**Tracked field robot with electric hitch and three-row hoe**

**Who and why**
- A university research group builds it to try out weeding without herbicide and without a driver.
- The group will change sensors, computers and implements between seasons, with its own hands.

**Volume and cost**
- 2 a year.
- Middle price: sound bought components are fine, but tooling can't be paid back.

**Field and crop**
- Rows stand 750 mm apart. The tracks run between rows, and the hoe works three strips between rows.
- The band left uncut around each row is at most 300 mm wide.
- Plants up to 250 mm high must pass under the machine untouched.
- Depth can be set up to 40 mm; firm soil pulls each share with 150 N.
- Mean ground pressure stays below 30 kPa.

**Performance**
- 8 hours of hoeing at 0.16 m/s on level land, from a 52 V battery that never exceeds 60 V.
- Road speed at least 0.6 m/s.
- With the hoe raised, it turns on the spot, and climbs and holds a 20 % slope.
- Payload on the implement coupling: 100 kg.
- The hoe follows the rows by at least 120 mm to each side, and its shares clear the soil by 100 mm at the headland.
- Implements change without tools.

**Size and mass, for the group's trailer**
- 3.5 m long, 2.2 m wide, 1.8 m high, hoe fitted and centred.
- At most 650 kg.

**Environment and safety**
- Dust, mud and showers.
- It stops for a person ahead, and by hand from either side. Stop functions reach PL d of ISO 13849-1.

**Maker**
- A farm machinery workshop that machines, welds, cuts, forms and paints metal and works plastics. Its suppliers cast, forge, mould, extrude, cut gears, heat-treat, coat and assemble electronics.

---

**1. What the field asks of the drive**

I size at the 650 kg limit, 6,380 N.
- Nine shares pull 9 × 150 = 1,350 N. Rolling resistance at an assumed 10 % adds 640 N.
- The belt's cord runs at 143 mm radius, so each sprocket needs 1,990 / 2 × 0.143 = 142 N m.
- Climbing 20 % with the hoe up takes (1,250 + 640) / 2 × 0.143 = 135 N m.
- Turning on the spot, at soil friction 0.6, takes (0.6 × 6,380 × 0.8 / 4 / 1.53 + 320) × 0.143 = 117 N m.

Each track therefore gets 160 N m continuous and 250 N m peak.

**2. Belts that fit between the rows**

The belts are 150 mm wide on an 800 mm wheelbase: 6,380 / (2 × 0.8 × 0.15) = 27 kPa. A 120 mm belt would give 33 kPa. The tracks stand 765 mm off centre, in the strips between rows, and the outer hoes loosen their marks.

Two lower roller pairs share a bogie that swings 3° each way, so a clod loads both. Idlers and rollers are twin acetal discs that straddle the belt's guide horns with 3 mm to each side.

In reverse, both belt runs pull on the idler: 2 × 160 / 0.143 = 2,240 N. Its spring is preloaded to 2,280 N, so it holds up to the rated torque. The 40 N to spare are within a spring's tolerance, so the preload must be measured on the bench. Two open nuts then take up the belt by up to 25 mm.

**3. Keeping the motors off the plants**

- *Motor in line with the sprocket.* The gearbox starts 560 mm off centre. Even a flat motor and its brake are 170 mm long, which reaches 390 mm. The crop row is at 375 mm, so any useful gearbox crosses it.
- *Motor along the track, with a worm gearbox.* This is chosen. A flat motor, 206 mm across, would stand at 401 mm, only 26 mm from the row's centre line. So the motor is a slim one, 130 mm across and 230 mm long, whose inner side stays at 439 mm.

A size 063 worm gearbox, 30:1, carries 160 N m, above the 142 N m of hoeing. At 1,400 rpm the robot runs 0.70 m/s. At an assumed efficiency of 0.65, the peak needs 250 / (30 × 0.65) = 12.8 N m from a 13 N m motor. That is too close for an assumption: the gearbox maker's figure must confirm it, or the motor must be stronger. A 5 N m spring-applied brake gives 150 N m at each sprocket, or 2,100 N for the pair.

The gearbox rides on the sprocket shaft and is kept from turning by a 175 mm torque arm in a rubber bush, so it needn't be aligned with the frame. The shaft is 42CrMo4. Its 25 mm end, 21 mm deep at the keyway, sees about 137 MPa in shear at peak; fatigue at the keyway's notch has yet to be worked out.

**4. Carrying the body on the tracks**

A bent saddle, closed to a box by two ribs and a web, leads from each track beam inward between the belt's upper and lower runs. Eight M12 bolts join each track module to the outriggers, so a track comes off whole.

With the hoe raised and no front weights, an estimated 2,000 N a side falls almost wholly on the rear arm: 2,000 × 0.377 = 754 N m, or about 130 MPa in 40 × 40 × 4 tube of S355. That is at rest: bumps and the fatigue of the root weld must be calculated before release. The front weights, 620 mm ahead of the front arm, take 590 × 620 / 570 / 2 = 320 N a side off the rear one.

**5. A body that can be rebuilt each season**

A welded cabin would be lighter on screws, but every new sensor would mean drilling and repainting. I use 40 mm slotted aluminium profile on a steel sub-frame held by four U-bolts. Electronics stand on a 3 mm deck; the inertial unit is screwed through to a cross bearer.

Two 52 V, 60 Ah battery modules lie low and forward, against the weight of the hoe. They slide out to the left on runners.

**6. Three motions on one hitch**

A swinging lift arm 600 mm long would turn the implement by 29° over 300 mm of lift. Instead the mast tilts on the chassis, a carriage climbs the mast, and a frame shifts on the carriage.

- *Lift, 4,500 N.* With a 100 kg implement an estimated 165 kg moves, 1,620 N. That implement, 0.8 m behind the mast, cocks the guides, which stand 298 mm apart; at friction 0.1 that brings the need to about 2,300 N.
- *Tilt, 2,600 N on at least 0.75 m = 1,950 N m.* The need is about 890 N m with the mast upright, and some 1,050 N m with it tilted right back.
- *Side shift, 1,700 N.* Draught up to 0.94 m below the rods' middle puts 1,350 × 0.94 / 0.4 = 3,200 N on each rod on average. At friction 0.1, that needs some 650 N.

The guides are 40 mm anodised 7075 rods in filled PTFE, which needs no grease to catch dust. The bushes bear on only 36 mm, so a bent rod doesn't bind.

The coupling is a triangle. The headstock drops over it, and a ramped spring bolt snaps into its window; a handle frees it.

**7. Hoes that follow the ground**

A single 240 mm arm would pitch the shares by 50° over its 200 mm of float. Two parallel links keep them at 6°. A gauge wheel on a lever sets the depth over 48 mm.

Three 200 mm shares per unit overlap by at least 29 mm and cut 480 mm, leaving 270 mm for the row. A shank sees 150 × 0.315 = 47 N m, or 28 MPa in 32 × 10 mm. The outer ones twist their 20 mm square cross bars with 150 × 0.335 = 50 N m, or 30 MPa in S235. What a stone adds to both isn't worked out yet. Share and shank change as one, by one screw.

Link pivots are polymer bushes on hardened stainless sleeves, sealed against soil.

**8. Stopping**

Four buttons, a front safety scanner and a computer watchdog act on two channels of a safety relay. It opens both contactors, the drives' torque enable and the brake leads, so the brakes close whatever charge is left in the drives. A hand transmitter restarts the robot from outside the scanner's field.

**Making, at two a year**
- Frames, hitch and hoes: sawn tube and laser-cut plate, welded in jigs. No castings, since no pattern would pay.
- Hubs, housings and link bosses: turned, welded in, then bored, because welding pulls the seats.
- Shafts, axles, sleeves and acetal wheels: turned. Shaft keyways are milled.
- Pillow blocks: milled 6061.
- Profiles: sawn, drilled and tapped. Floor and deck: laser-cut.
- Front weights: sawn from flat bar and drilled.
- Doors: hot-bent acrylic. Hood: vacuum-formed over a simple tool, hence its sloped sides and wide radii.
- Stop board: etched and placed by a supplier to our drawing.
- Bought: belts, motors, gearboxes, brakes, actuators, batteries, gauge wheels and the other electronics.

**Assembly and service**
1. Weld, bore and paint the frames; zinc the hoe parts.
2. Build each track with its drive, work the belt on, and bolt the module under the outriggers.
3. Clamp on the sub-frame; build the profile body, floor, batteries and deck.
4. Pull the cables. Motor leads end in plugs on the outriggers; the lift and side-shift cables hang in loops longer than the hitch's travel.
5. Add roof, doors, front weights and sensors.
6. Slide the carriage on the mast, pin the mast and its tilt actuator to the chassis, then fit the side-shift frame and triangle.
7. Snap on the headstock; clamp on toolbar and hoes; push up the parking legs and screw them fast.

The only grease nipples are at the two mast pivots.

**Check against the brief**
- Rows 750 mm, uncut band: met, 270 mm.
- Plants 250 mm high: missed. There is 325 mm above the row, but the ends of the sprocket shafts, 165 mm up, stand 62 mm beside the row's centre line, and the motors 64 mm, so plants over some 120 mm wide brush them. Does that suit the group's crops? If not, the tracks must stand further out, on longer outriggers.
- Depth: met, 48 mm.
- Mean ground pressure: met, 27 kPa at 650 kg. It rises under the rear when the hoe is lifted.
- 8 hours: not assured. 6.24 kWh allows 780 W; I estimate 750 W, or 770 W with rear scanners. But 8 × 770 W takes 99 % of the nominal charge, too much for cold or aged cells: the modules must be larger or the draw smaller. At full speed under full draught it lasts less than 3 hours.
- Below 60 V: met, 58.8 V when full.
- Road speed: met, 0.70 m/s.
- Turning, climbing and holding: met in torque, with 117 and 135 of 160 N m, and brakes of 2,100 N against the slope's 1,250 N; soil grip to be tested. With the hoe raised and no front weights, the centre of gravity would be an estimated 180 mm ahead of the sprocket axle. Five steel bars, 60 kg in all, lie across the front horns, 1.31 m ahead of that axle and above the scanner's view. Less the hoe's parking legs, they bring this to (560 × 180 + 60 × 1,310 − 6 × 775) / 626 = 279 mm. Tipping uphill must be tested too.
- Payload 100 kg: met by the actuators; the hitch's welded frames are to be tested.
- Row following: met by the hitch, 150 mm each way. But with the robot over 62 mm off the rows, its sprocket shafts cross their centre line, so it must steer closer than that or have its tracks further out.
- Headland clearance: met, 137 mm, but only with lift and tilt together, since most of the lift's travel lies below the point where the shares touch the soil. Hand-set catches add 200 mm.
- Change without tools: met. Set on trestles, the hoe could slip off and crush a foot, so it has two parking legs, each held by one screw with a star grip. The screw passes through a hole in the leg and presses it against its socket, so the leg can't drop before the screw is drawn well back. The weight lies an estimated 190 mm behind the toolbar, so the feet reach from 54 mm ahead of it to 466 mm behind it. At work the legs are held 490 mm higher, above the plants.
- Size: met. About 3.0 m long, 1.98 m wide over the shares, 1.59 m high over the aerial.
- Mass: to be weighed. A first sum of the pieces gives some 632 kg, 60 kg of it front weights, which leaves 18 kg for the cables, the missing guards and the rear scanners. These, and any larger battery modules, must be added up, and any excess saved on the frames.
- Dust and showers: to be tested.
- Stopping for a person ahead and by hand: the scanner and two buttons on each side are there; stopping distance is to be tested, and PL d calculated for each stop function. The scanner doesn't see behind the robot. Two more at the rear, on the same stop channels, must cover reversing and the hoe's swing; their view past the hoe has to be worked out.
- Cost: not costed.

A bare drive shaft would catch a stray hand or sleeve, so a 76 mm steel tube, held by the motor's bolts, covers each. The belts' run onto sprockets and idlers is unguarded, and each sprocket shaft turns bare between track and gearbox, so people must keep clear. That won't save a stray hand: fixed guards must cover the belts' run from both sides, and these shafts all round. How they are carried past the wheels, leave the idler its travel and shed mud has to be worked out.

The gearboxes are 93 mm above the soil, so the question about the crops covers them too. Under full draught, the continuous rating allows only about a 4 % climb at 650 kg.

The model that follows has neither these guards nor the rear scanners yet, and can't be released without them. Whether the room beside the row is enough waits for the group's answer.

design.py (build123d, millimetres) builds the pieces and their assembly, and ends with product, the parts list, where each made piece names the folder of its shop programs. Its other words: bodies: what moves as one, the first standing still; joins: how the copies of a body hold; joints: a tree, each at 0 in the pose drawn; stops: copies that meet at the end of a range; loops: pins that close a linkage; couples: gears, screws, belts and cables; rolls: how it runs on the floor; springs: their two ends; cables: drawn only; order: each copy with the way it comes from, and how far; show: about six seconds of the product at work; along: threaded on before the wire is fixed; digs: goes into the ground; yearly: how many are made in a year; spec: the ratings, loads, sizes and flows of such a product; drives: what moves each axis; tools: tool points with their payload. Part 1 of 6:

FILE: design.py
"""A battery tool carrier on two rubber tracks, with an electric hitch and a three-row hoe.

x runs to the rear, y to the robot's right, z up; the origin lies on the floor under the middle of the body.
"""

import functools
from collections import defaultdict
from contextlib import contextmanager
from math import acos, asin, atan2, cos, degrees, dist, hypot, pi, radians, sin, tan

from build123d import *


def polar(radius, angle, about=(0, 0)):
    return (about[0] + radius * cos(radians(angle)), about[1] + radius * sin(radians(angle)))


def offset_from(datum, point):
    return (point[0] - datum[0], point[1] - datum[1])


def corners(x, y):
    return [(i * x, j * y) for i in (-1, 1) for j in (-1, 1)]


# ---------------------------------------------------------------- materials and finishes
STEEL, STRONG, SHAFT = "mild steel S235", "structural steel S355", "steel C45"
TOUGH, ROD, WEAR = "alloy steel 42CrMo4", "aluminium 7075-T6", "wear steel 450 HB"
PROFILE, ALU, ALU_SHEET = "aluminium 6063-T6", "aluminium 6061-T6", "aluminium 5052-H32"
STAINLESS, JOURNAL = "stainless steel 304", "stainless steel 420"
ACETAL, PTFE, BRONZE, ACRYLIC = "acetal (POM)", "PTFE", "phosphor bronze", "acrylic"
GREY, BLACK, GREEN = "#4a525f paint", "#1e2024 paint", "#6fd646 paint"
ZINC, BRIGHT, DARK, RED = "zinc steel", "#d9dadf paint", "#1c1c1e plastic", "#e03a34 paint"
SMOKED, ANODISED = "#4a4540 clear", "aluminium"

# ---------------------------------------------------------------- standard parts
CLEAR = {3: 3.4, 4: 4.5, 5: 5.5, 6: 6.6, 8: 9, 10: 11, 12: 13.5, 16: 17.5}  # clearance holes, ISO 273
PITCH = {3: 0.5, 4: 0.7, 5: 0.8, 6: 1, 8: 1.25, 10: 1.5, 12: 1.75, 16: 2, 20: 1.5}
CAP_HEAD = {3: 5.5, 4: 7, 5: 8.5, 6: 10, 8: 13, 10: 16, 12: 18}  # ISO 4762
BUTTON_HEAD = {4: (7.6, 2.2), 6: (10.5, 3.3), 8: (14, 4.4)}  # ISO 7380
HEX = {4: (7, 2.8, 3.2), 6: (10, 4, 5.2), 8: (13, 5.3, 6.8), 10: (16, 6.4, 8.4), 12: (18, 7.5, 10.8), 16: (24, 10, 14.8)}  # flats, head, nut
WASHER = {4: (4.3, 9, 0.8), 6: (6.4, 12, 1.6), 8: (8.4, 16, 1.6)}  # ISO 7089
WAVE_WASHER = (13, 24, 2)
BEARING = {"6004": (20, 27, 42, 12), "6206": (30, 40, 62, 16)}  # bore, inner ring, outside, width
BEARING_GRIP = 0.012  # seats are M7, bored after welding; journals are kept free of zinc
HUB_KEY, GEARBOX_KEY = (10, 8, 32, 5), (8, 7, 80, 4)  # DIN 6885 A: width, height, length, depth in the shaft
CLINCH = (6.4, 0.9, 8.7, 2)  # self-clinching nut M5: shank and body
PIN_HOLE, BUSH_GRIP, BUSH_PLAY, END_PLAY = 12.5, 0.08, 0.1, 0.4  # for M12 pins in welded cheeks; polymer bushes outside, inside and at their flanges
BOGIE_BUSH, PIVOT_BUSH, LATCH_BUSH = (22, 25, 20, 33, 1.5), (18, 20, 12, 26, 1), (8, 10, 10, 15, 1)  # ISO 3547: bore, outside, length, flange and its thickness
TUBE, LIGHT_WALL, HEAVY_WALL = 40, 2, 3  # the square steel tube of most frames
LEAD_IN = 0.5

X, Y, Z = Vector(1, 0, 0), Vector(0, 1, 0), Vector(0, 0, 1)
SIDES = {"left": -1, "right": 1}

# ---------------------------------------------------------------- tracks; v is measured outward from a belt's middle
TRACK_Y, WHEELBASE = 765, 800
BELT_WIDTH, BELT_THICK, BELT_LINKS = 150, 28, 42  # rubber track 150 x 60 x 42
BELT_TREAD, BELT_CORD, BELT_WINDOW = 14, 6, (32, 18)
BELT_BOWS = (4000, 1200)  # radii of the upper run before and behind the top roller
IDLER_R, ROLLER_R, WHEEL_V, WHEEL_FACE = 137, 52, 38, 74
HORN_HIGH, HORN_V = 20, (25, WHEEL_V - 3)  # the wheels guide the horns, and the bogie arms pass between them
AXLE_Z = BELT_THICK + IDLER_R
SPROCKET = (645, AXLE_Z)
IDLER, TOP_ROLLER = (SPROCKET[0] - WHEELBASE, AXLE_Z), (376, 320)
BOGIE, BOGIE_SPAN, BOGIE_DROP, BOGIE_SWING = (220, BELT_THICK + ROLLER_R + 5), 138, 5, 3
BOGIE_ARM_V, BOGIE_HORN, BOGIE_BOSS_D = 15, 60, 34
TEETH, SPOKES, SPROCKET_T, SPROCKET_TURN = 15, 6, 12, 4
TOOTH_TIP, TOOTH_ROOT, TOOTH_WIDE, RIM_INSIDE, SPOKE_WIDE = 152, 125, 22, 99, 31
BEAM, BEAM_X = (60, 40, 4), (-60, 470)
SIDE_T, RIB_T, MOUNT_T, ARM_T = 5, 6, 8, 12
SPROCKET_ARM_T, SPROCKET_ARM_X, BEAM_DRAIN = 20, BEAM_X[1] + ARM_T, 8
SIDE_V = BEAM[0] / 2 + SIDE_T / 2
BEAM_TOP = AXLE_Z + BEAM[1] / 2
HUB_D, HUB_LENGTH, AXLE_D, AXLE_END = 52, 58, 20, 66
HUB_SEAT_V = HUB_LENGTH / 2 - BEARING["6004"][3]
WHEEL_DISH_V, WHEEL_CAP, WHEEL_SLEEVE_D = 68, (40, 8), 26
IDLER_DISH = (28, 98, 8)  # radii, and depth below the hub's face
IDLER_HOLLOW = (28, 122, 12)  # radii and depth
SLIDER, SLIDER_LENGTH, FORK_X, RECOIL = (50, 30, 3), 250, -97, 12
TENSION_EYE, TENSION_SEAT_X, TENSION_ROD = (122, 212), -14, 80
SEAT_BORE, SEAT_THREAD = 44, 28  # depths for the eye bolt and the guide bolt
TENSION_SPRING = (46, 8, 92, 110)  # outside, wire, fitted and free length: its 2280 N hold the idler against the rated torque in reverse
TENSION_COILS = 6
HOUSING_D, HOUSING_SPIGOT, HOUSING_V, END_FLOAT = 76, 68, (18, 37, 56), 0.2
HUB_FLOOR_V = HUB_SEAT_V - END_FLOAT  # the seats lie deeper than the axle's shoulders, so that the end screws clamp the inner rings alone
SPROCKET_HUB, SHAFT_D, SHAFT_SPAN_D, SHAFT_END_D = (60, 34), 35, 29, 25
JOURNAL_D, JOURNAL_V = BEARING["6206"][0], HOUSING_V[1] + BEARING["6206"][3]
SADDLE_X, SADDLE_T, SADDLE_BEND, RIB_X = (150, 320), 5, 8, 155
WEB_T, WEB_FOOT, WEB_TOP_V, WEB_LAND = 4, (-BEAM[0] / 2 - SIDE_T, 155), -165, 10  # the web that closes the saddle to a box
SADDLE_FOOT_V, SADDLE_LEAN, SADDLE_LEGS, SADDLE_ANGLES = 22, 20, (76, 90, 122), (30, 40)
CARRIER_V, CARRIER_X, PAD_T = -185, (-65, 545), 6
MOUNT_X, MOUNT_PITCH, CARRIER_SLEEVE_D, CARRIER_THREAD = (10, 395), 30, 20, 34
PAD_BOLTS = [(k - 1.5) * MOUNT_PITCH for k in range(4)]
MOUNT_BOLT_X = [x + beside for x in MOUNT_X for beside in PAD_BOLTS]
WORM_CENTRES, WORM_RATIO, WORM_TORQUE, WORM_RPM = 63, 30, (160, 250), 1400  # N m rated and peak, and rpm, to which the controller limits the motor
GEARBOX, GEARBOX_V = (144, 174, 112), -205  # size 063: length, height, hollow shaft
GEARBOX_SPIGOT, GEARBOX_BOLTS = (80, 3), [polar(47.5, 45 + 90 * k) for k in range(4)]  # its flange: an 80 spigot, M8 on a 95 circle
WORM_STUB, WORM_KEY = (19, 40), (6, 2.5)  # its input shaft; the key's width and rise
TORQUE_ARM, TORQUE_BUSH = 175, (10, 24, 20)  # length; bore, outside and length of its rubber bush
TORQUE_ARM_V = GEARBOX_V - GEARBOX_SPIGOT[1] + MOUNT_T / 2
DRIVE_V, DRIVE_Z = GEARBOX_V - GEARBOX[2] / 2, AXLE_Z + WORM_CENTRES
MOTOR, MOTOR_X, MOTOR_PILOT, MOTOR_BOLTS = (130, 230), 312, 80, 40  # slim, to leave room for the plants
SHAFT_GUARD, GUARD_FLANGE = (76, 2, 242), (104, 2)  # tube: outside, wall, length; flange: side, thickness
BRAKE, BRAKE_BOLTS = (105, 44), 45
SPACER_TUBE, SPACER_LENGTH = (38, 3.5), -GEARBOX_V - JOURNAL_V
STUB_D, STUB_OUT = 16, 45
CARDAN, CARDAN_GRIP, CARDAN_SLIDE = (32, 68), 22, 4
DRIVE_SHAFT_D = 25
DRIVE_X = (MOTOR_X + STUB_OUT - CARDAN_GRIP, SPROCKET[0] - GEARBOX[0] / 2 - WORM_STUB[1] + CARDAN_GRIP)
DRIVE_LENGTH = DRIVE_X[1] - DRIVE_X[0] - 2 * (CARDAN[1] - CARDAN_GRIP)

# ---------------------------------------------------------------- chassis
RAIL_Y, RAIL, RAIL_X, RAIL_Z = 360, (40, 60, 2.5), (-510, 640), 390
CROSS_X, OUTRIGGER_X = (-490, -45, 525), (-45, 525)
REAR_BEAM_Z, HITCH_TUBE, HITCH_TUBE_Z, POST_BOLT_Z = 400, (30, 60, 2), 445, 455
SUB_RAIL, SUB_X, SUB_CROSS_X = (40, 80, 3), (-640, 638), (-560, -340, -10, 560)
HORN_X, HORN_Z = -750, 450
WEIGHT, WEIGHTS, WEIGHT_X = (45, 30, 1135), 5, -665  # bars of 12 kg, between the body and the sensor frame
CLAMP_X, CLAMP_SPAN, HANGER = (-415, 420), 57, (110, 135, 4)
CLAMP_Y = RAIL_Y + HANGER[2] / 2
RIVET_NUTS, FRAME_SLEEVE_D = {8: (11, 16), 6: (9, 15)}, 16  # by thread: hole and length
DOUBLER, OUTRIGGER_WALL = (90, 52, 8), 4
OUTRIGGER_HOLES = (-40, 10)  # outward from the arm's middle
PLUG_AT, PLUG, PLUG_HOLES = (110, 458), (120, 56, 34), 36
HITCH_STRAP, HITCH_STRAP_LENGTH, HITCH_STRAP_BOLTS = (40, 60, 6), 70, 17
MAST_PIVOT, HITCH_ARM_Y, HITCH_ARM_T, HITCH_ARM_HALF, TRUNNION_D = (848, 440), 278.5, 15, 22, 24

# ---------------------------------------------------------------- body of slotted profile
CELL, SLOT, SLOT_LIP, SLOT_ROOM, SLOT_DEEP, CORE_D = 40, 8.2, 4.5, 20, 12.25, 6.8  # profile 40 x 40, slot 8, core for M8
COUNTERBORE, CORE_THREAD = (14, 13), 22
BODY_X, BODY_Y, FLOOR_Z, ROOF_Z = 640, 610, 500, 910
END_X, SIDE_Y, POST_Y = BODY_X - CELL / 2, BODY_Y - CELL / 2, BODY_Y - CELL
SILL_Z, MID_Z, EAVE_Z, SPINE_Z = FLOOR_Z + CELL / 2, 730, ROOF_Z - CELL / 2, 1055
ROOF_RAIL_Y, BEARER_X = 380, (-480, -200, 200, 480)
FRONT_X, FRONT_POST_Y, FRONT_SILL_Z, FRONT_MID_Z, FOOT_LENGTH = -710, 390, 490, 762, 105
REAR_X, REAR_POST_Z, SHORT_POST_Z = BODY_X + CELL / 2, (430, 1080), 855
GNSS_X, GNSS_POST = -134, 172
BRACKET, BRACKET_WIDE, BRACKET_T, BRACKET_HOLE = 38, 28, 5, 22
PANEL_T, PANEL_LAP, SHEET_T, FLOOR_T = 6, 9.5, 3, 2  # the end walls stop short of the slots' floors, and can grow with heat
WALL_X, WALL_STRIP = END_X + (SLOT - PANEL_T) / 2, (6, 2.5)  # rubber strips press them to the slots' outer lips
PANEL_BLOCK, PANEL_BLOCK_HOLES, PANEL_SCREW_X, PANEL_GAP = (36, 20, 20), 9, 560, 1
DOOR_T, DOOR_BEND, DOOR_X, DOOR_BOTTOM, BUFFER, DOOR_OPENS = 4, 12, 598, 503, (25, 1), 168
DOOR_HOLE, DOOR_SEAL = 8, (8, 5)  # the holes let the plastic grow with heat; the seal is squeezed from 5 to 3.5
HINGE_X, HINGE_Y, HINGE_RISE, HINGE_HOLES = (-480, 0, 480), 401, 8, (15, 21)
HANDLE_Z, HANDLE_SPAN = 600, 210
HOOD, DOME, DOME_SLOPE, HOOD_SCREWS = (1276, 801), (1170, 690, 110, 36), 40, (END_X, 300)
FLOOR_SCREW_X, WAY_D, MOTOR_WAY_X = (-520, 250, 520), 50, 252
FLOOR_WAYS = [(MOTOR_WAY_X, s * PLUG_AT[1]) for s in (-1, 1)]
FRONT_GLANDS = [(-495, 798), (-495, 731), (-495, 689), (-495, 646), (430, 778), (430, 683), (-60, 834)]
REAR_GLANDS = [(-370, 833), (-370, 787), (-370, 745), (-370, 703), (-370, 654)]
SPARE_GLANDS = [*FRONT_GLANDS[1::4], REAR_GLANDS[2]]
GLAND_HOLE, GLAND_THREAD = 20.5, 12
FAN_AT, FAN_BOLTS = (-30, 660), 52.5
AIR_SLOT, AIR_SLOTS = (170, 8), [(y, 780 + 18 * k) for y in (190, 390) for k in range(5)]  # the fan's air rises through the deck and leaves here
DRAINS = corners(560, 520)

# ---------------------------------------------------------------- electrics
BATTERY, BATTERY_X, STRAP, STRAP_BEND = (330, 480, 135), (-340, -10), (50, 3), 3
STRAP_SCREW_Y, STRAP_TOE, STRAP_LIP = 262, 12, 25
RUNNER, RUNNER_Y, RUNNER_BESIDE, RUNNER_BOLT_Y, RUNNER_WAY = (CELL, CELL, 2), (-566, 380), 110, (-500, 300), 13  # the batteries lie level with the sill
BATTERY_Z = FLOOR_Z + FLOOR_T + RUNNER[1]
BATTERY_STUDS = (100, -220)
CHOCK, CHOCK_LENGTH, CHOCK_BOLT = (30, 60, 3), 240, (17, 100)
DECK_Z = MID_Z + CELL / 2 + SHEET_T
RAIL_SCREWS, BEARER_SCREWS = ([(x, s * y) for x in xs for s in (-1, 1)] for xs, y in (((-520, 0, 520), SIDE_Y), (BEARER_X, 240)))  # of the deck
BATTERY_WAYS, FRONT_WAYS, REAR_WAY = [(-61, -290), (98, -290)], [(-545, -200), (-545, 200)], (545, -250)
DECK_WAYS = [*FLOOR_WAYS, *BATTERY_WAYS, *FRONT_WAYS, REAR_WAY]
DECK_VENTS = [(220, 50, -350, 535), (130, 70, 380, 510), (80, 300, -275, 300), (170, 80, 350, 220), (130, 130, 85, 480)]
POWER_BOX, POWER_BOX_X, BOX_T, BOX_FOOT = (312, 420, 87), -8, 1.5, 20
BOX_GLAND_X, BOX_GLAND_Z, BOX_WAY_X, BOX_WAY_Z = (-53, 0, 53, 106), 56, (-80, -15), 46
CONTACTORS, CONTACTOR_HOLES, CONTACTOR_STUDS = [(-53, -30), (0, 50)], 36, 14
FUSE_AT, BUS_AT, FUSE_HOLES, FUSE_STUDS = (-53, -125), (106, -100), 50, 34
BRANCH_AT, RESISTOR_AT, RESISTOR, RESISTOR_HOLES = (64, 10), (112, 20), (48, 60, 26), 38
RELAY_AT, RELAY, RELAY_HOLES = (80, 133), (114, 99, 28), 57
BOARD, BOARD_AT, BOARD_HOLES, STANDOFF = (156, 108, 1.6), (-68, 143), (73, 49), 10
BOARD_PLUGS = {
    "fan": (-61, 42), "scanner": (-43, 42), "status": (-16, 42), "front stops": (16, 42), "rear stops": (43, 42), "supply": (60, 42),
    "left drive": (-2, 26), "left brake": (17, 26), "right drive": (36, 26), "right brake": (55, 26), "converter": (69, 26),
    "coils": (-48, -44), "safety relay": (0, -44), "relay contacts": (42, -44),
}
UNITS = {  # size, and places on the deck
    "Motor controller": ((190, 180, 55), [(-430, -390), (-430, 390)]),
    "Receiver box": ((140, 200, 118), [(-373, 0)]),
    "Computer": ((220, 240, 67), [(420, -20)]),
    "Converter 24": ((180, 110, 60), [(250, -350)]),
    "Distributor": ((70, 110, 50), [(435, -380)]),
    "Converter 12": ((140, 90, 45), [(380, 380)]),
    "Inertial unit": ((45, 58, 24), [(BEARER_X[2], 0)]),  # screwed through the deck to a bearer
    "Isolator": ((60, 56, 14), [(-120, 520)]),  # behind the right door
    "Charge socket": ((60, 56, 14), [(-40, 520)]),
}
UNIT_FLANGE, THROUGH_DECK = (14, 3), (48, 30, 14)  # body and studs of the units that are wired from below
ROUTER = (148, 100, 47)
UNIT_SOCKETS = {  # end (-1 is the front), y, z and bore of each keyed socket
    "Motor controller": [(1, 0, 30, 8)],
    "Receiver box": [(1, 30, 96, 7), (-1, -60, 81, 15)],
    "Computer": [(-1, 90, 28, 7), (-1, 90, 45, 7), (-1, -90, 45, 7), (-1, 20, 14, 6), (-1, 50, 50, 7), (1, 80, 25, 9), (1, -90, 40, 7), (1, 20, 40, 7)],
    "Router": [(-1, -20, 29, 8), (-1, 0, 29, 8), (1, 20, 23, 7)],
    "Converter 24": [(-1, 5, 22, 11), (-1, -25, 22, 11), (-1, 38, 40, 6), (1, -35, 30, 16)],
    "Distributor": [(-1, -5, 30, 16), (-1, 35, 40, 7), (1, -30, 34, 12), (1, 10, 34, 12), (1, 40, 34, 12)],
    "Converter 12": [(-1, -16, 25, 14), (-1, 5, 25, 7), (1, 0, 25, 9)],
}
STOP_BOX, STOP_HOLES, STOP_FRONT_Y, STOP_REAR_Z, START_Y = (68, 28, 53), 26, 379, 1013, -290
SCANNER, SCANNER_Z, SCANNER_HOLES, SCANNER_PLATE_Z = (105, 102, 100), 485, (32, 38), (570, 600)
CAMERA, CAMERA_PITCH, CAMERA_Z, CAMERA_LEGS = (95, 100, 80), 40, 1034, (48, 125)

# ---------------------------------------------------------------- hitch
EYE_GAP, LUG_T, LUG_REACH, LIFT_RISE = 26, 8, 46, 32
ACTUATOR_SHUT, STROKE, ACTUATOR_TUBE, ACTUATOR_ROD_D = 580, 300, (44, 50, 520), 30
ACTUATOR_EYE, ACTUATOR_MOTOR = (28, EYE_GAP - 0.4), (84, 70, 290)  # motor: diameter, offset, far end
ACTUATOR_GEARS = {"lift": (4500, 20), "tilt": (2600, 32), "side shift": (1700, 52)}  # N, and mm/s under that load
BAR, MAST_ROD_Y, MAST_TOP_Z, MAST_BAR_Y = 40, 225, 1205, (270, 250)
HEAD_BAR, HEAD_SLEEVE_D = (BAR, BAR, 4), 24
ROD_D, ROD_LEAD, BUSH, GUIDE = 40, 1, (52, 84, 58, 11), (64, 56)  # bush: outside, length, collar, collar's length
BUSH_LAND, ROD_PLAY, GUIDE_GRIP, CIRCLIP = 36, 0.4, 0.045, (49, 57, 2)  # the short land lets the rods bend without binding
TILT_BASE, TILT_PIN, TILT_RANGE, TILT_BOLT_X = (50, 1112), (697, MAST_TOP_Z), (-5.4, 15), (-60, 0)  # forward, the actuator shuts before the lift ears reach the rear top rail
TILT_ARM_Y, TILT_PLATE_T, EAR_Y = 56, 6, 27
LIFT_PIN = (MAST_PIVOT[0] - BAR / 2 - LUG_REACH, 1282)
LIFT_LOW = ACTUATOR_SHUT - (LIFT_PIN[1] - MAST_PIVOT[1] - LIFT_RISE)
TRUNNION_SPIGOT, TRUNNION_THREAD = (20, 8), 28
GUIDE_Z, CARRIAGE_Y, CARRIAGE_Z = (774, 1072), 250, (775, 1098)
CARRIAGE_BEAM, CARRIAGE_POST, CARRIAGE_ARM = (30, 100, 4), (30, 60, 2), (30, 60, 3)
EAR_FRONT, EAR_WEB_Z = 33, (1065, 1245)
GUIDE_WEB, GUIDE_WEB_APART, EAR_DOUBLER = (48, 6), 26, (120, 88, 8)  # a web's width and waist
CARRIAGE_X = MAST_PIVOT[0] + (GUIDE[0] + CARRIAGE_BEAM[0]) / 2 + GUIDE_WEB[1]
BAR_BOLT_Y = 40
SHIFT_X, SHIFT_Z, SHIFT_ROD, COLLAR_Y, COLLAR_LENGTH = 965, (737, 1136), 1010, 92, 40
COLLAR_BORE = ROD_D + 0.2  # bored in line after welding
SHIFT_DRIVE_X, SHIFT_DRIVE_Z, FRAME_Y, FRAME_INNER_Y, FRAME_Z = 962, 945, 310, 110, (627, 1208)
FRAME_X = SHIFT_DRIVE_X + LUG_REACH + TUBE / 2
SHIFT_BASE_Y = ACTUATOR_SHUT + STROKE / 2 - FRAME_Y
PILLOW, PILLOW_BOLTS = (42, 144, 10, GUIDE[1]), 58  # ring radius, foot length, foot thickness, width
PIN_X, PIN_Z, PIN_Y, PIN_D, HITCH_LUG_T, KEEPER = 1098, (660, 969), 215, 19, 12, 18
TRIANGLE_X, TRIANGLE_APEX, TRIANGLE_LEAN = 1155, 1131, 30
MALE_LEG, MALE_BAR, MALE_FOOT_Y, APEX_T = (30, 50, 3), (50, 50, 3), 275, 12
CHANNEL, CHANNEL_Z, HEAD_T, HEAD_TIE = (60, 30, 4), (709, 1078), 6, 22
LATCH_TUBE, LATCH_BOLT, LATCH_RAMP, LATCH_TRAVEL, LATCH_D = (25, 25, 2), (20, 38), 35, 13, 8  # bolt: square and length
LATCH_SPRING, LATCH_COILS, LATCH_THREAD, LATCH_SCREW = (17, 1.2, 28, 38), 4, 14, 26  # spring: outside, wire, fitted and free length
LATCH_Z, LATCH_FRONT = 1018, TRIANGLE_X - MALE_LEG[1] / 2
LATCH_GUIDE_D, LATCH_SNOUT = 13, 29  # the guide reaches forward to the handle's bend
LATCH_PATH, LATCH_EYE = (82, 16, 82, 16), 70  # shank, bend radius, stem, eye radius

# ---------------------------------------------------------------- toolbar and hoe units
TOOLBAR, TOOLBAR_TUBE, TOOLBAR_FLAT, TOOLBAR_LENGTH = (1324, 740), (70, 4), (70, 6), 1600
BRIDGE_Z, BRIDGE_LENGTH, BRIDGE_WALL, STRUT_Y, BRACE, BRACE_Z = 877, 1000, 5, 134, (30, 30, 2), 1053
BLOCK, BLOCK_Y, BLOCK_CAP_T, JAW, JAW_BOLT_Z, JAW_GAP = (60, 60, 5), 465, 10, (66, 102, 20), 815, 2
JAW_HOOK, CAP_WELD = 6, 5  # the jaw's depth on the cap, and the leg of the fillet under the cap
STAND, STAND_AT, STAND_FOOT_X, STAND_UP, STAND_SCREW = (910, 520, 120), (1379, 375), 1530, 490, 50  # parking legs: lengths of post, foot and socket; the socket's place, the foot's middle, its height at work, the screw's length
HOES = {"middle hoe": 0, "left hoe": -750, "right hoe": 750}
LINK, LINK_RISE, LINK_DROOP, FLOAT, LINK_T, LINK_HALF = 240, 200, 28, 50, 10, 14
HEAD_PIVOT = (1396, TOOLBAR[1])
REAR_PIVOT = polar(LINK, -LINK_DROOP, HEAD_PIVOT)
HOE_GAP, HOE_T, LINK_EYE, LINK_BOSS_D, STOP_SLEEVE_D = 30, 5, 42, 28, 14
HOE_SIDE = HOE_GAP / 2 + HOE_T
FLOAT_STOP, CHEEK_BOLT, CHEEK_T, CATCH_BOLT = (45, 135), (100, -35), 4, (8, -38)
CATCH, CATCH_REST, CATCH_STUD, CATCH_SEAT = (30, 88, 28, 6), -18, (20, 6.5, 12), 6  # tail, length, width, thickness; its angle at rest; base, height, journal; the peg's place off its middle
PEG_AT, PEG_D, PEG_SPIGOT = (186, -15), 12, 10  # on the link cheek
HOOK_AT, HOOK_SEAT, HOE_SPRING = (176, 112), 11.5, (40, 5, 105)  # outside, wire, coiled length
HEAD_BLOCK, HEAD_LIP, HEAD_HOOK = (HOE_GAP, 20, 40), 8, (25, 50, 10)  # the hook's width, height and lip
SHOE, SHOE_RELIEF, SHOE_SEAT, SHOE_GAP = (TOOLBAR_FLAT[0], 20, HOE_GAP - 0.6), 1, (10.5, 3), 4
GAUGE_R, GAUGE_WIDE, GAUGE_X = 127.5, 75, 1540
DEPTH_PIVOT, DEPTH_CLAMP, DEPTH_RANGE = (1652, 294), (1645, 345), 20
WORK_DEPTH = 40
GRIP_AT, GRIP_LEAN, GRIP_LENGTH = (39, 274), 75, 125
TOOL_BEAM, TOOL_BEAM_X, TOOL_Z = (HOE_GAP, 60, 4), (1622, 2062), 335
CROSS_BAR, CROSS_BAR_X, CENTRE_SHANK_X, SHANK_Y = 20, (1707, 1758, 1973), 1897, 140
CROSS_BAR_WAY = CROSS_BAR + 0.3
SOCKET, SOCKET_SLOT, SHANK, SHARE_T, SHARE_BEVEL = (48, 32, 40), (32.5, 10.6), (32, 10, 385), 4, 25
SHARE_TIP, SHARE_WING, SHARE_LAND, SHARE_PITCH = -165, (-20, 100), 0.3, 6  # the three cuts overlap by 29 at least
TAB = (-72, -50)  # of the shank, welded through the share


# ================================================================ drawing helpers
pieces = {}


def piece(entry):
    def register(make):
        name = make.__name__[5:]
        pieces[name.replace("_", " ").capitalize()] = entry if "bought" in entry else {"folder": name, **entry}
        return functools.cache(make)

    return register


def made(material, finish, **more):
    return piece({"material": material, "finish": finish, **more})


def bought(name, finish, material, grams, **more):
    return piece({"bought": name, "finish": finish, "material": material, "grams": grams, **more})


def tapped(d, start, end, pitch=None, male=False):
    return {"male": male, "d": d, "pitch": pitch or PITCH[d], "from": list(start), "to": list(end)}


def seat(point, z=Z, x=None):
    """The place whose z axis points along z."""
    z = Vector(z)
    return Location(Plane(Vector(point), x or (Y if abs(z.X) > 0.9 else X), z))


def upright(x, y, z, angle=0):
    """The place of a plate that is drawn in side view; y is its middle plane."""
    return seat((x, y, z), -Y, Vector(cos(radians(angle)), 0, sin(radians(angle))))


def outline(*points):
    """A face through corners (x, y) or (x, y, radius)."""
    spots, ends = [Vector(*p[:2]) for p in points], []
    for k, here in enumerate(spots):
        back, on = (spots[k - 1] - here).normalized(), (spots[(k + 1) % len(spots)] - here).normalized()
        radius, half = sum(points[k][2:]), acos(max(-1, back.dot(on))) / 2
        reach = radius / tan(half)
        ends.append((here + back * reach, radius and here + (back + on).normalized() * (radius / sin(half) - radius), here + on * reach))
    edges = []
    for (a, middle, b), (following, _, _) in zip(ends, ends[1:] + ends[:1]):
        if isinstance(middle, Vector):
            edges.append(Edge.make_three_point_arc(a, middle, b))
        if (following - b).length > 1e-6:
            edges.append(Edge.make_line(b, following))
    face = Face(Wire(edges))
    return face if face.normal_at().Z > 0 else -face


def mirrored(*points):
    """Corners of the right half, followed by those of the left half."""
    return [*points, *((-p[0], *p[1:]) for p in reversed(points) if p[0])]


def oblong(w, h, radius=0, at=(0, 0)):
    return outline(*((at[0] + i * w / 2, at[1] + j * h / 2, radius) for i, j in ((-1, -1), (1, -1), (1, 1), (-1, 1))))


def disc(d, at=(0, 0)):
    return Face(Wire.make_circle(d / 2, Plane((*at, 0))))


def hexagon(flats):
    return outline(*(polar(flats / 2 / cos(pi / 6), 60 * k) for k in range(6)))


def arc_slot(radius, start, end, width):
    """A slot along an arc about the origin, with round ends."""
    middle, (low, high) = (start + end) / 2, (radius - width / 2, radius + width / 2)
    arc = Edge.make_three_point_arc
    return Face(Wire([
        arc(polar(high, start), polar(high, middle), polar(high, end)),
        arc(polar(high, end), polar(width / 2, end + 90, polar(radius, end)), polar(low, end)),
        arc(polar(low, end), polar(low, middle), polar(low, start)),
        arc(polar(low, start), polar(width / 2, start - 90, polar(radius, start)), polar(high, start)),
    ]))


def box_section(w, h, wall):
    return Face(oblong(w, h, 1.5 * wall).outer_wire(), [oblong(w - 2 * wall, h - 2 * wall, wall / 2).outer_wire()])


def raised(face, z0, z1, plane=Plane.XY, mode=Mode.ADD):
    """Extrudes a face that is drawn on the plane, from z0 to z1 along its normal."""
    return extrude(face.moved(plane.location * Pos(0, 0, z0)), z1 - z0, dir=plane.z_dir, mode=mode)


def sunk(face, z0, z1, plane=Plane.XY):
    return raised(face, z0, z1, plane, Mode.SUBTRACT)


def plate(face, thickness):
    """Plates and bars lie evenly about z = 0."""
    return raised(face, -thickness / 2, thickness / 2)


def cut_out(face):
    return sunk(face, -100, 100)


def holes(d, *spots):
    """Through holes along z."""
    with Locations(*spots):
        Cylinder(d / 2, 400, mode=Mode.SUBTRACT)


def drill(d, start, along, depth):
    with Locations(seat(start, along)):
        Cylinder(d / 2, depth, align=(Align.CENTER, Align.CENTER, Align.MIN), mode=Mode.SUBTRACT)


def cross_hole(d, middle, along, length=120):
    drill(d, Vector(middle) - along * (length / 2), along, length)


def spun(*points, plane=Plane.XY, mode=Mode.ADD):
    """Revolves corners (radius, z) about the plane's normal."""
    return revolve(outline(*points).moved(plane.location * Rot(90, 0, 0)), Axis(plane.origin, plane.z_dir), mode=mode)


def sleeve(bore, d, length, edge=LEAD_IN):
    """A ring on z = 0 with its four edges broken."""
    a, b = bore / 2, d / 2
    return spun((a + edge, 0), (b - edge, 0), (b, edge), (b, length - edge), (b - edge, length), (a + edge, length), (a, length - edge), (a, edge))


def legs_of(legs, angles, thickness, radius):
    """Where each straight leg of a folded strip starts, on its underside, and which way it heads."""
    point, heading, out = (0, 0), 0, []
    for leg, angle in zip(legs, (*angles, 0)):
        out.append((point, heading))
        point = polar(leg, heading, point)
        arm, side = (radius + thickness, 90) if angle > 0 else (radius, -90)
        point, heading = polar(arm, heading + angle - side, polar(arm, heading + side, point)), heading + angle
    return out


def folded(legs, angles, thickness, radius, width):
    """A strip along x, width across y, with straight legs between bends; a positive angle folds up."""
    starts, edges = legs_of(legs, angles, thickness, radius), []
    for lift in (0, thickness):
        for k, (start, heading) in enumerate(starts):
            a = polar(lift, heading + 90, start)
            edges.append(Edge.make_line(a, polar(legs[k], heading, a)))
            if k < len(angles):
                following, new_heading = starts[k + 1]
                edges.append(Edge.make_tangent_arc(polar(legs[k], heading, a), polar(1, heading), polar(lift, new_heading + 90, following)))
    tip = polar(legs[-1], starts[-1][1], starts[-1][0])
    edges += [Edge.make_line((0, 0), (0, thickness)), Edge.make_line(tip, polar(thickness, starts[-1][1] + 90, tip))]
    return raised(Face(Wire.combine(edges)[0]), -width / 2, width / 2, Plane.XZ)


def mitred(section, length, angles, along=X):
    """A bar whose two ends are slanted by these angles along x or y."""
    plate(section, length + 200)
    for end, angle in zip((-1, 1), angles):
        split(bisect_by=Plane(Z * (end * length / 2), z_dir=Z - along * tan(radians(angle))), keep=Keep.BOTTOM if end > 0 else Keep.TOP)


def coil(outside, wire, fitted, _):
    """A compression spring as fitted."""
    raised(disc(outside) - disc(outside - 2 * wire), 0, fitted)


def square_tube(length, wall=LIGHT_WALL):
    return plate(box_section(TUBE, TUBE, wall), length)


# ================================================================ standard parts
STANDARD = {"Cap screw": "ISO4762", "Button screw": "ISO7380", "Hex bolt": "ISO4017", "Nut": "ISO4032", "Lock nut": "ISO10511", "Washer": "ISO7089"}
SPECIAL = {
    "Locking bolt": "hex bolt ISO 4017 {} 8.8 with locking patch DIN 267-28",
    "Locking screw": "cap screw ISO 4762 {} 8.8 with locking patch DIN 267-28",
    "Pin bolt": "hex bolt with plain shank ISO 4014 {} 10.9",
    "Guide bolt": "hex bolt with plain shank ISO 4014 {} 10.9 with locking patch DIN 267-28",
}


def shank(d, length):
    return spun((0, 0), (d / 2, 0), (d / 2, 0.6 - length), (d / 2 - 0.6, -length), (0, -length))


@functools.cache
def make_cap_screw(d, length):
    with BuildPart() as screw:
        shank(d, length)
        raised(disc(CAP_HEAD[d]), 0, d)
        sunk(hexagon(0.78 * d), 0.45 * d, d)
    return screw.part


@functools.cache
def make_button_screw(d, length):
    head, high = BUTTON_HEAD[d]
    with BuildPart() as screw:
        shank(d, length)
        spun((0, 0), (head / 2, 0), (head / 2, 0.2 * high), (0.38 * head, 0.7 * high), (0.22 * head, high), (0, high))
        sunk(hexagon(0.6 * d), 0.3 * high, high)
    return screw.part


@functools.cache
def make_hex_bolt(d, length):
    with BuildPart() as bolt:
        shank(d, length)
        raised(hexagon(HEX[d][0]), 0, HEX[d][1])
    return bolt.part


make_locking_bolt = make_pin_bolt = make_guide_bolt = make_hex_bolt
make_locking_screw = make_cap_screw


@functools.cache
def make_nut(d):
    with BuildPart() as nut:
        raised(hexagon(HEX[d][0]), 0, HEX[d][2])
        holes(d, (0, 0))
    return nut.part


@functools.cache
def make_lock_nut(d):
    with BuildPart() as nut:
        raised(hexagon(HEX[d][0]), 0, HEX[d][2])
        raised(disc(0.9 * HEX[d][0]), 0, HEX[d][2] + max(1.8, 0.3 * d))
        holes(d, (0, 0))
    return nut.part


@functools.cache
def make_washer(d):
    with BuildPart() as washer:
        raised(disc(WASHER[d][1]), 0, WASHER[d][2])
        holes(WASHER[d][0], (0, 0))
    return washer.part


@bought("wave spring washer DIN 137 B, 13 x 24 x 1.2, 2.5 high when free", "blackened steel", "spring steel", 3)
def make_wave_washer():
    with BuildPart() as washer:
        raised(disc(WAVE_WASHER[1]), 0, WAVE_WASHER[2])
        holes(WAVE_WASHER[0], (0, 0))
    return washer.part


@piece({"bought": "CLINCH M5"})
def make_clinch_nut():
    with BuildPart() as nut:
        spun((2.5, -CLINCH[1]), (CLINCH[0] / 2, -CLINCH[1]), (CLINCH[0] / 2, 0), (CLINCH[2] / 2, 0), (CLINCH[2] / 2, CLINCH[3]), (2.5, CLINCH[3]))
    return nut.part


DRY_BUSH = "self-lubricating polymer flanged bush {} x {} x {} with lip seal"


def flanged_bush(bore, d, length, flange, thick):
    """z = 0 is the face of the boss that it is pressed into."""
    r, end = (d + BUSH_GRIP) / 2, thick - length
    return spun((bore / 2, end), (r - 0.3, end), (r, end + LEAD_IN), (r, 0), (flange / 2, 0), (flange / 2, thick), (bore / 2, thick))


def boss_length(gap, bush):
    """Of a boss that turns between two plates, with a bush's flange at each end."""
    return gap - END_PLAY - 2 * bush[4]


@bought("grease nipple DIN 71412 A M6", ZINC, "steel", 2, threads=[tapped(6, (0, 0, 0), (0, 0, -5.5), male=True)])
def make_grease_nipple():
    with BuildPart() as nipple:
        shank(6, 5.5)
        raised(hexagon(7), 0, 3)
        spun((0, 3), (2.3, 3), (2.3, 5.5), (3.2, 7), (2.3, 9.5), (0, 9.5))
    return nipple.part


def bearing_ring(number, outer):
    bore, inner, outside, width = BEARING[number]
    with BuildPart() as ring:
        raised(disc(outside if outer else inner), 0, width)
        holes(inner + 0.2 if outer else bore, (0, 0))
        chamfer(ring.edges().filter_by(GeomType.CIRCLE).group_by(SortBy.RADIUS)[-1 if outer else 0], 0.6)
        if outer:  # the seals lie behind the faces of the rings
            for z in (0, width - 0.3):
                sunk(disc(outside - 6), z, z + 0.3)
    return ring.part


# ================================================================ tracks
@piece({"bought": "BEARING 6004"})
def make_bearing_6004_inner():
    return bearing_ring("6004", False)


@piece({"bought": "BEARING 6004"})
def make_bearing_6004_outer():
    return bearing_ring("6004", True)


SPROCKET_BEARING = "sealed ball bearing 6206-2RS C3, 30 x 62 x 16"


@bought(SPROCKET_BEARING, "steel", "steel", 65)
def make_bearing_6206_inner():
    return bearing_ring("6206", False)


@bought(SPROCKET_BEARING, "steel", "steel", 135)
def make_bearing_6206_outer():
    return bearing_ring("6206", True)


def belt_arcs():
    """The belt's inner face about the sprocket's axis: centre, radius, first and last angle of each arc from the sprocket over the top to the idler."""
    wheels = [((0, 0), IDLER_R), (offset_from(SPROCKET, TOP_ROLLER), ROLLER_R), ((-WHEELBASE, 0), IDLER_R)]
    heading = lambda a, b: degrees(atan2(b[1] - a[1], b[0] - a[0]))
    arcs, angle = [], -90
    for (a, ra), (b, rb), bow in zip(wheels, wheels[1:], BELT_BOWS[::-1]):
        span = dist(a, b)
        centre = polar(bow - ra, heading(a, b) + degrees(acos(((bow - ra) ** 2 + span**2 - (bow - rb) ** 2) / (2 * (bow - ra) * span))), a)
        arcs += [(a, ra, angle, heading(centre, a)), (centre, bow, heading(centre, a), heading(centre, b))]
        angle = heading(centre, b)
    return [*arcs, (*wheels[2], angle, 270)]


def belt_links():
    """A plane on the inner face at each window and at each steel core: x along the belt, z outward."""
    arcs = belt_arcs()
    runs = [(r + BELT_CORD) * radians(b - a) for _, r, a, b in arcs]
    pitch, out = (sum(runs) + WHEELBASE) / BELT_LINKS, []
    for k in range(2 * BELT_LINKS):
        left = (IDLER_R + BELT_CORD) * radians(SPROCKET_TURN) + k * pitch / 2
        for (centre, radius, first, _), run in zip(arcs, runs):
            if left <= run:
                angle = first + degrees(left / (radius + BELT_CORD))
                point = polar(radius, angle, centre)
                break
            left -= run
        else:
            point, angle = (left - WHEELBASE, -IDLER_R), 270
        out.append(Plane(point, polar(1, angle + 90), polar(1, angle)))
    return out[::2], out[1::2]


@bought("rubber track belt 150 x 60 x 42 with steel cores and cords", "black rubber", "rubber NR", 12500)
def make_track_belt():
    def loop(lift):
        edges = [Edge.make_three_point_arc(*(polar(r + lift, t, c) for t in (a, (a + b) / 2, b))) for c, r, a, b in belt_arcs()]
        return Wire([*edges, Edge.make_line((-WHEELBASE, -IDLER_R - lift), (0, -IDLER_R - lift))])

    windows, cores = belt_links()
    with BuildPart() as scallops:
        for side in (-1, 1):
            raised(oblong(42, 110, 20, (0, side * BELT_WIDTH / 2)), BELT_THICK - BELT_TREAD, BELT_THICK + 5)
        raised(oblong(*BELT_WINDOW), -3, BELT_THICK + 5)
    with BuildPart() as horns:
        raised(outline(*mirrored((10, 3), (7, TOOTH_ROOT - IDLER_R))), -HORN_V[0], HORN_V[0], Plane.XZ)
        for side in (-1, 1):
            raised(outline(*mirrored((13, 3), (7, -HORN_HIGH))), *sorted(side * v for v in HORN_V), Plane.XZ)
    with BuildPart() as belt:
        plate(Face(loop(BELT_THICK), [loop(0)]), BELT_WIDTH)
        with Locations(*windows):
            add(scallops.part, mode=Mode.SUBTRACT)
        with Locations(*cores):
            add(horns.part)
    return belt.part


@made(STEEL, GREY)
def make_track_beam():
    with BuildPart() as beam:
        plate(box_section(*BEAM), BEAM_X[1] - BEAM_X[0])
    return beam.part


@made(STEEL, GREY)
def make_track_side_plate():
    """Drawn about the bogie's pivot; it cradles the top roller's hub from below, clear of the belt's horns."""
    top, eye, level = offset_from(BOGIE, TOP_ROLLER), offset_from(BOGIE, TENSION_EYE), BEAM_TOP - BOGIE[1]
    with BuildPart() as side:
        plate(outline((-8, -24, 30), (68, -8, 20), (262, 54, 5), (262, 103, 5), (205, 235), (140, 235), (140, level, 5), (-16, level, 5),
                      (-66, eye[1] + 17, 5), (eye[0] - 17, eye[1] + 17, 16), (eye[0] - 17, eye[1] - 17, 16), (-68, eye[1] - 20, 5), (-68, 30, 10)), SIDE_T)
        plate(disc(HUB_D + 24, top) & oblong(100, 50, at=(top[0], top[1] - 17)), SIDE_T)
        holes(HUB_D + 0.3, top)
        holes(52, (BOGIE_SPAN, -BOGIE_DROP))
        holes(CLEAR[12], eye)
        holes(16.5, (0, 0))
    return side.part


@made(STEEL, GREY)
def make_beam_end_plate():
    """Welded between the side plates, it leads the sprocket arms' moments into all four walls of the beam."""
    with BuildPart() as end:
        plate(oblong(*BEAM[:2]), ARM_T)
        holes(BEAM_DRAIN, (0, BEAM[2] + (BEAM_DRAIN - BEAM[1]) / 2))  # vent and drain
    return end.part


@made(STEEL, GREY)
def make_sprocket_arm():
    """Drawn about the sprocket's axis."""
    with BuildPart() as arm:
        plate(oblong(SPROCKET[0] - SPROCKET_ARM_X, BEAM[1], at=((SPROCKET_ARM_X - SPROCKET[0]) / 2, 0)), SPROCKET_ARM_T)
        plate(disc(HOUSING_SPIGOT + 18), SPROCKET_ARM_T)
        holes(HOUSING_SPIGOT + 0.4, (0, 0))
    return arm.part


HOUSING_SEAT = (HOUSING_V[2] - HOUSING_V[0], HOUSING_V[1] - HOUSING_V[0] - END_FLOAT)  # mouth and floor


@made(STRONG, GREY)
def make_bearing_housing():
    """The seat takes a 6206 bearing; z = 0 is the end toward the sprocket."""
    inner, (face, floor) = 0, HOUSING_SEAT
    seat_r, way = (BEARING["6206"][2] - BEARING_GRIP) / 2, 27
    with BuildPart() as housing:
        spun((way, inner), (HOUSING_SPIGOT / 2 - 1, inner), (HOUSING_SPIGOT / 2, 1), (HOUSING_SPIGOT / 2, SPROCKET_ARM_T), (HOUSING_D / 2, SPROCKET_ARM_T), (HOUSING_D / 2, face - 1),
             (HOUSING_D / 2 - 1, face), (seat_r + 1, face), (seat_r, face - 1), (seat_r, floor), (way, floor))
    return housing.part


def hub_tube(end):
    """The seats take two 6004 bearings."""
    seat_r, way = (BEARING["6004"][2] - BEARING_GRIP) / 2, 18
    half = [(way, HUB_FLOOR_V), (seat_r, HUB_FLOOR_V), (seat_r, end - 1), (seat_r + 1, end), (HUB_D / 2 - 1, end), (HUB_D / 2, end - 1)]
    return spun(*half, *((r, -z) for r, z in reversed(half)))


@made(STRONG, GREY)
def make_wheel_hub():
    with BuildPart() as hub:
        hub_tube(HUB_LENGTH / 2)
    return hub.part


@made(STRONG, GREY)
def make_top_roller_hub():
    with BuildPart() as hub:
        hub_tube(WHEEL_V - 1)
    return hub.part


SADDLE_RUN = legs_of(SADDLE_LEGS, SADDLE_ANGLES, SADDLE_T, SADDLE_BEND)
SADDLE_FOOT = (SADDLE_FOOT_V, BEAM_TOP + SADDLE_T * sin(radians(SADDLE_LEAN)))


def saddle_point(leg, along, lift):
    """v and z of a point on a leg of the saddle; lift 0 is its outer face."""
    start, heading = SADDLE_RUN[leg]
    x, z = polar(lift, heading + 90, polar(along, heading, start))
    return polar(z, 180 + SADDLE_LEAN, polar(x, 90 + SADDLE_LEAN, SADDLE_FOOT))


SADDLE_TOP = saddle_point(2, 0, 0)[1]
OUTRIGGER_Z = SADDLE_TOP + 1.5 * TUBE + PAD_T


def under_saddle():
    """The corners that a rib shares with the saddle's inner face, about the beam's top."""
    bends = [saddle_point(k, SADDLE_LEGS[k] + SADDLE_BEND * tan(radians(SADDLE_ANGLES[k] / 2)), SADDLE_T) for k in (0, 1)]
    return [(saddle_point(0, 0, SADDLE_T)[0], 0), *((v, z - BEAM_TOP, SADDLE_BEND + 2) for v, z in bends)]


WEB_TOP = (WEB_TOP_V, SADDLE_TOP - SADDLE_T)
RIB_HEEL = (WEB_FOOT[0], WEB_FOOT[1] - WEB_LAND - BEAM_TOP)  # the ribs reach down the inner side plate


@made(STRONG, GREY)
def make_saddle():
    with BuildPart() as saddle:
        folded(SADDLE_LEGS, SADDLE_ANGLES, SADDLE_T, SADDLE_BEND, SADDLE_X[1] - SADDLE_X[0])
    return saddle.part


@made(STRONG, GREY)
def make_saddle_web():
    """With the saddle and its two ribs it makes a closed box, which carries the machine's pitch into the beam and the side plate."""
    with BuildPart() as web:
        plate(oblong(dist(WEB_FOOT, WEB_TOP), MOTOR_X - RIB_X - RIB_T / 2), WEB_T)
        holes(8, (20 - dist(WEB_FOOT, WEB_TOP) / 2, 0))  # vent and drain
    return web.part


@made(STRONG, GREY)
def make_saddle_rib():
    """It closes the saddle's front end, and straddles the inner side plate."""
    high, slot = WEB_TOP[1] - BEAM_TOP, TENSION_EYE[1] + 18 - BEAM_TOP
    with BuildPart() as rib:
        plate(outline(*under_saddle(), (-200, high), (-200, high - 8), (WEB_TOP_V, high - 12, 20), RIB_HEEL, (WEB_FOOT[0], slot), (0.3 - BEAM[0] / 2, slot), (0.3 - BEAM[0] / 2, 0)), RIB_T)
    return rib.part


@made(STRONG, GREY)
def make_motor_plate():
    high, axis = WEB_TOP[1] - BEAM_TOP, (DRIVE_V, DRIVE_Z - BEAM_TOP)
    with BuildPart() as mount:
        plate(outline(*under_saddle(), (-230, high, 20), (axis[0] - 62, axis[1] + 62, 20), (axis[0] - 62, axis[1] - 62, 20), (axis[0] + 62, axis[1] - 62), RIB_HEEL, (WEB_FOOT[0], 0)), RIB_T)
        holes(MOTOR_PILOT + 0.4, axis)
        holes(CLEAR[8], *((axis[0] + i, axis[1] + j) for i, j in corners(MOTOR_BOLTS, MOTOR_BOLTS)))
    return mount.part


@made(STEEL, GREY)
def make_gearbox_plate():
    """Drawn about the torque arm's bush, which it ties to the carrier."""
    end, under = CARRIER_X[1] - SPROCKET[0], SADDLE_TOP - AXLE_Z - TORQUE_ARM
    with BuildPart() as mount:
        plate(outline((18, -18, 17), (18, 18, 17), (end, 18), (end, under), (end - 80, under), (end - 80, under - 12, 4), (end, under - 28, 20)), MOUNT_T)
        holes(CLEAR[10], (0, 0))
    return mount.part

@made(STRONG, GREY)
def make_torque_arm():
    """The gearbox rides on the sprocket's shaft, and only this arm keeps it from turning."""
    with BuildPart() as arm:
        plate(outline(*mirrored((64, -62, 40), (62, 52, 20), (20, TORQUE_ARM - 10, 20), (20, TORQUE_ARM + 20, 19))), MOUNT_T)
        holes(GEARBOX_SPIGOT[0] + 0.4, (0, 0))
        holes(CLEAR[8], *GEARBOX_BOLTS)
        holes(TORQUE_BUSH[1], (0, TORQUE_ARM))
    return arm.part


@bought("rubber-metal bush 10 x 24 x 20", "black rubber", "steel", 30)
def make_torque_bush():
    bore, d, length = TORQUE_BUSH
    with BuildPart() as bush:
        plate(disc(d + 0.08), length - 4)
        plate(disc(bore + 6), length)
        holes(bore + 0.1, (0, 0))
    return bush.part


@made(STRONG, GREY)
def make_carrier_tube():
    with BuildPart() as tube:
        square_tube(CARRIER_X[1] - CARRIER_X[0], OUTRIGGER_WALL)
        for x in MOUNT_BOLT_X:
            cross_hole(CARRIER_SLEEVE_D, (0, 0, x - sum(CARRIER_X) / 2), Y)
    return tube.part


@made(STEEL, GREY)
def make_carrier_lid():
    """Welded flush into each end of a carrier tube."""
    side = TUBE - 2 * OUTRIGGER_WALL - 0.4
    with BuildPart() as lid:
        plate(oblong(side, side, 2), SHEET_T)
    return lid.part


@made(STRONG, GREY)
def make_carrier_sleeve():
    with BuildPart() as crush:
        sleeve(CLEAR[12], CARRIER_SLEEVE_D - 0.2, TUBE)
    return crush.part


@made(STRONG, GREY)
def make_carrier_nut():
    with BuildPart() as nut:
        raised(disc(CARRIER_SLEEVE_D - 0.2), 0, TUBE)
        drill(12, (0, 0, 0), Z, CARRIER_THREAD)
    return nut.part


@made(STEEL, GREY)
def make_track_pad():
    with BuildPart() as pad:
        plate(oblong(4 * MOUNT_PITCH, 30, 3), PAD_T)
        holes(CLEAR[12], *((x, 0) for x in PAD_BOLTS))
    return pad.part


@made(STEEL, GREY)
def make_bogie_arm():
    """Drawn about its pivot; the horns stop against the track beam."""
    horn = AXLE_Z - BEAM[1] / 2 - BOGIE[1] - BOGIE_HORN * tan(radians(BOGIE_SWING))
    with BuildPart() as arm:
        plate(outline(*mirrored((BOGIE_SPAN, -BOGIE_DROP - 22), (BOGIE_SPAN, 20), (BOGIE_HORN + 20, 24, 10), (BOGIE_HORN, horn), (BOGIE_HORN - 12, horn - 2), (30, 26, 10))), SIDE_T)
        for end in (-1, 1):
            plate(disc(HUB_D + 11, (end * BOGIE_SPAN, -BOGIE_DROP)), SIDE_T)
        holes(HUB_D + 0.3, (-BOGIE_SPAN, -BOGIE_DROP), (BOGIE_SPAN, -BOGIE_DROP))
        holes(BOGIE_BOSS_D + 0.3, (0, 0))
    return arm.part


BOGIE_BOSS = boss_length(BEAM[0], BOGIE_BUSH)


@made(STRONG, GREY)
def make_bogie_boss():
    with BuildPart() as boss:
        sleeve(BOGIE_BUSH[1], BOGIE_BOSS_D, BOGIE_BOSS, 1)
    return boss.part


@bought(DRY_BUSH.format(*BOGIE_BUSH), DARK, "PA6", 4)
def make_bogie_bush():
    with BuildPart() as bush:
        flanged_bush(*BOGIE_BUSH)
    return bush.part


@made(JOURNAL, "stainless steel")
def make_bogie_sleeve():
    """Hardened and ground. The bolt clamps it between the side plates, and the bushes turn on it."""
    with BuildPart() as journal:
        sleeve(16.5, BOGIE_BUSH[0] - BUSH_PLAY, BEAM[0], 0.3)
    return journal.part


@made(STEEL, GREY)
def make_idler_slider():
    with BuildPart() as tube:
        plate(box_section(*SLIDER), SLIDER_LENGTH)
    return tube.part


@made(STEEL, GREY)
def make_fork_plate():
    """Drawn about the slider's axis."""
    rod = TENSION_EYE[1] - AXLE_Z
    with BuildPart() as end:
        plate(oblong(HUB_LENGTH, rod + 50, 3, (0, (rod - 10) / 2)), ARM_T)
        holes(CLEAR[12], (0, rod))
    return end.part


@made(STEEL, GREY)
def make_fork_cheek():
    """Drawn about the idler's axis."""
    back = FORK_X - IDLER[0]
    with BuildPart() as cheek:
        plate(outline((back, -27), (-34, -37, 30), (-34, 36, 32), (back, 36)), SIDE_T)
        holes(HUB_D + 0.3, (0, 0))
    return cheek.part


@made(STEEL, GREY)
def make_spring_pusher():
    length, r = TENSION_SEAT_X - FORK_X - ARM_T, TENSION_SPRING[0] / 2
    with BuildPart() as pusher:
        spun((6.5, 0), (11, 0), (12, 1), (12, length - 4), (r, length - 4), (r, length), (6.5, length))
    return pusher.part


SEAT_LENGTH = 4 + TENSION_SPRING[2] - RECOIL


@made(SHAFT, ZINC)
def make_spring_seat():
    """It slides on the eye bolt, pushed by the nuts. The guide bolt in its spigot keeps the spring's preload, and the spigot ends the recoil."""
    outside, wire, _, _ = TENSION_SPRING
    r, core = outside / 2, outside / 2 - wire - 1
    with BuildPart() as cup:
        spun((0, 0), (r - 0.5, 0), (r, 0.5), (r, 4), (core, 4), (core, SEAT_LENGTH - 1), (core - 1, SEAT_LENGTH), (0, SEAT_LENGTH))
        drill(PIN_HOLE, (0, 0, 0), Z, SEAT_BORE)
        drill(12, (0, 0, SEAT_LENGTH), -Z, SEAT_THREAD)
    return cup.part


@made("spring steel", GREEN)
def make_tension_spring():
    with BuildPart() as spring:
        coil(*TENSION_SPRING)
    return spring.part


@bought(f"eye bolt DIN 444 M12 x {TENSION_ROD}", ZINC, "steel", 100, threads=[tapped(12, (0, 0, 14), (0, 0, TENSION_ROD), male=True)])
def make_eye_bolt():
    with BuildPart() as bolt:
        raised(disc(12), 0, TENSION_ROD)
        raised(disc(25), -7, 7, Plane.XZ)
        cross_hole(12.2, (0, 0, 0), Y)
    return bolt.part


@made(STEEL, ZINC)
def make_eye_spacer():
    with BuildPart() as spacer:
        sleeve(12.5, 20, BEAM[0] / 2 - 7)
    return spacer.part


@made(SHAFT, ZINC)
def make_wheel_axle():
    r, shoulder = AXLE_D / 2, 13
    half = [(0, AXLE_END), (r - LEAD_IN, AXLE_END), (r, AXLE_END - LEAD_IN), (r, HUB_SEAT_V), (shoulder, HUB_SEAT_V)]
    with BuildPart() as axle:
        spun(*half, *((x, -z) for x, z in reversed(half)))
        for end in (-1, 1):
            drill(10, (0, 0, end * AXLE_END), Z * -end, 24)
    return axle.part


def running_wheel(radius, dish):
    """Half of a twin wheel; z = 0 is the bearing's face."""
    back, face, floor = (v - HUB_LENGTH / 2 for v in (WHEEL_V, WHEEL_FACE, WHEEL_DISH_V))
    bore = WHEEL_SLEEVE_D / 2
    return spun((bore + LEAD_IN, back), (radius - 2, back), (radius, back + 2), (radius, face, 5), (dish + 5, face), (dish, floor), (bore, floor), (bore, back + LEAD_IN))


@made(SHAFT, ZINC)
def make_wheel_sleeve():
    """It takes the end screw's clamp from the cap to the bearing's inner ring; the wheel lies between its collar and the cap."""
    back, floor = (v - HUB_LENGTH / 2 for v in (WHEEL_V, WHEEL_DISH_V))
    bore, r = AXLE_D / 2 + 0.03, WHEEL_SLEEVE_D / 2 + 0.04
    with BuildPart() as hub:
        spun((bore + LEAD_IN, 0), (13, 0), (13, 3), (17, 3), (17, back), (r, back), (r, floor - 1), (r - LEAD_IN, floor), (bore, floor), (bore, LEAD_IN))
    return hub.part


@made(ACETAL, DARK)
def make_idler_wheel():
    with BuildPart() as wheel:
        boss, rim, deep = IDLER_DISH
        running_wheel(IDLER_R, rim)
        sunk(disc(2 * rim) - disc(2 * boss), WHEEL_DISH_V - HUB_LENGTH / 2 - deep, WHEEL_DISH_V - HUB_LENGTH / 2)
        inner, outer, deep = IDLER_HOLLOW
        sunk(disc(2 * outer) - disc(2 * inner), 0, WHEEL_V - HUB_LENGTH / 2 + deep)
    return wheel.part


@made(ACETAL, DARK)
def make_roller_wheel():
    with BuildPart() as wheel:
        running_wheel(ROLLER_R, 32)
    return wheel.part


@made(SHAFT, ZINC)
def make_wheel_cap():
    d, thick = WHEEL_CAP
    with BuildPart() as cap:
        spun((5.5, 0), (d / 2 - LEAD_IN, 0), (d / 2, LEAD_IN), (d / 2, thick - 2), (d / 2 - 2, thick), (5.5, thick))
    return cap.part
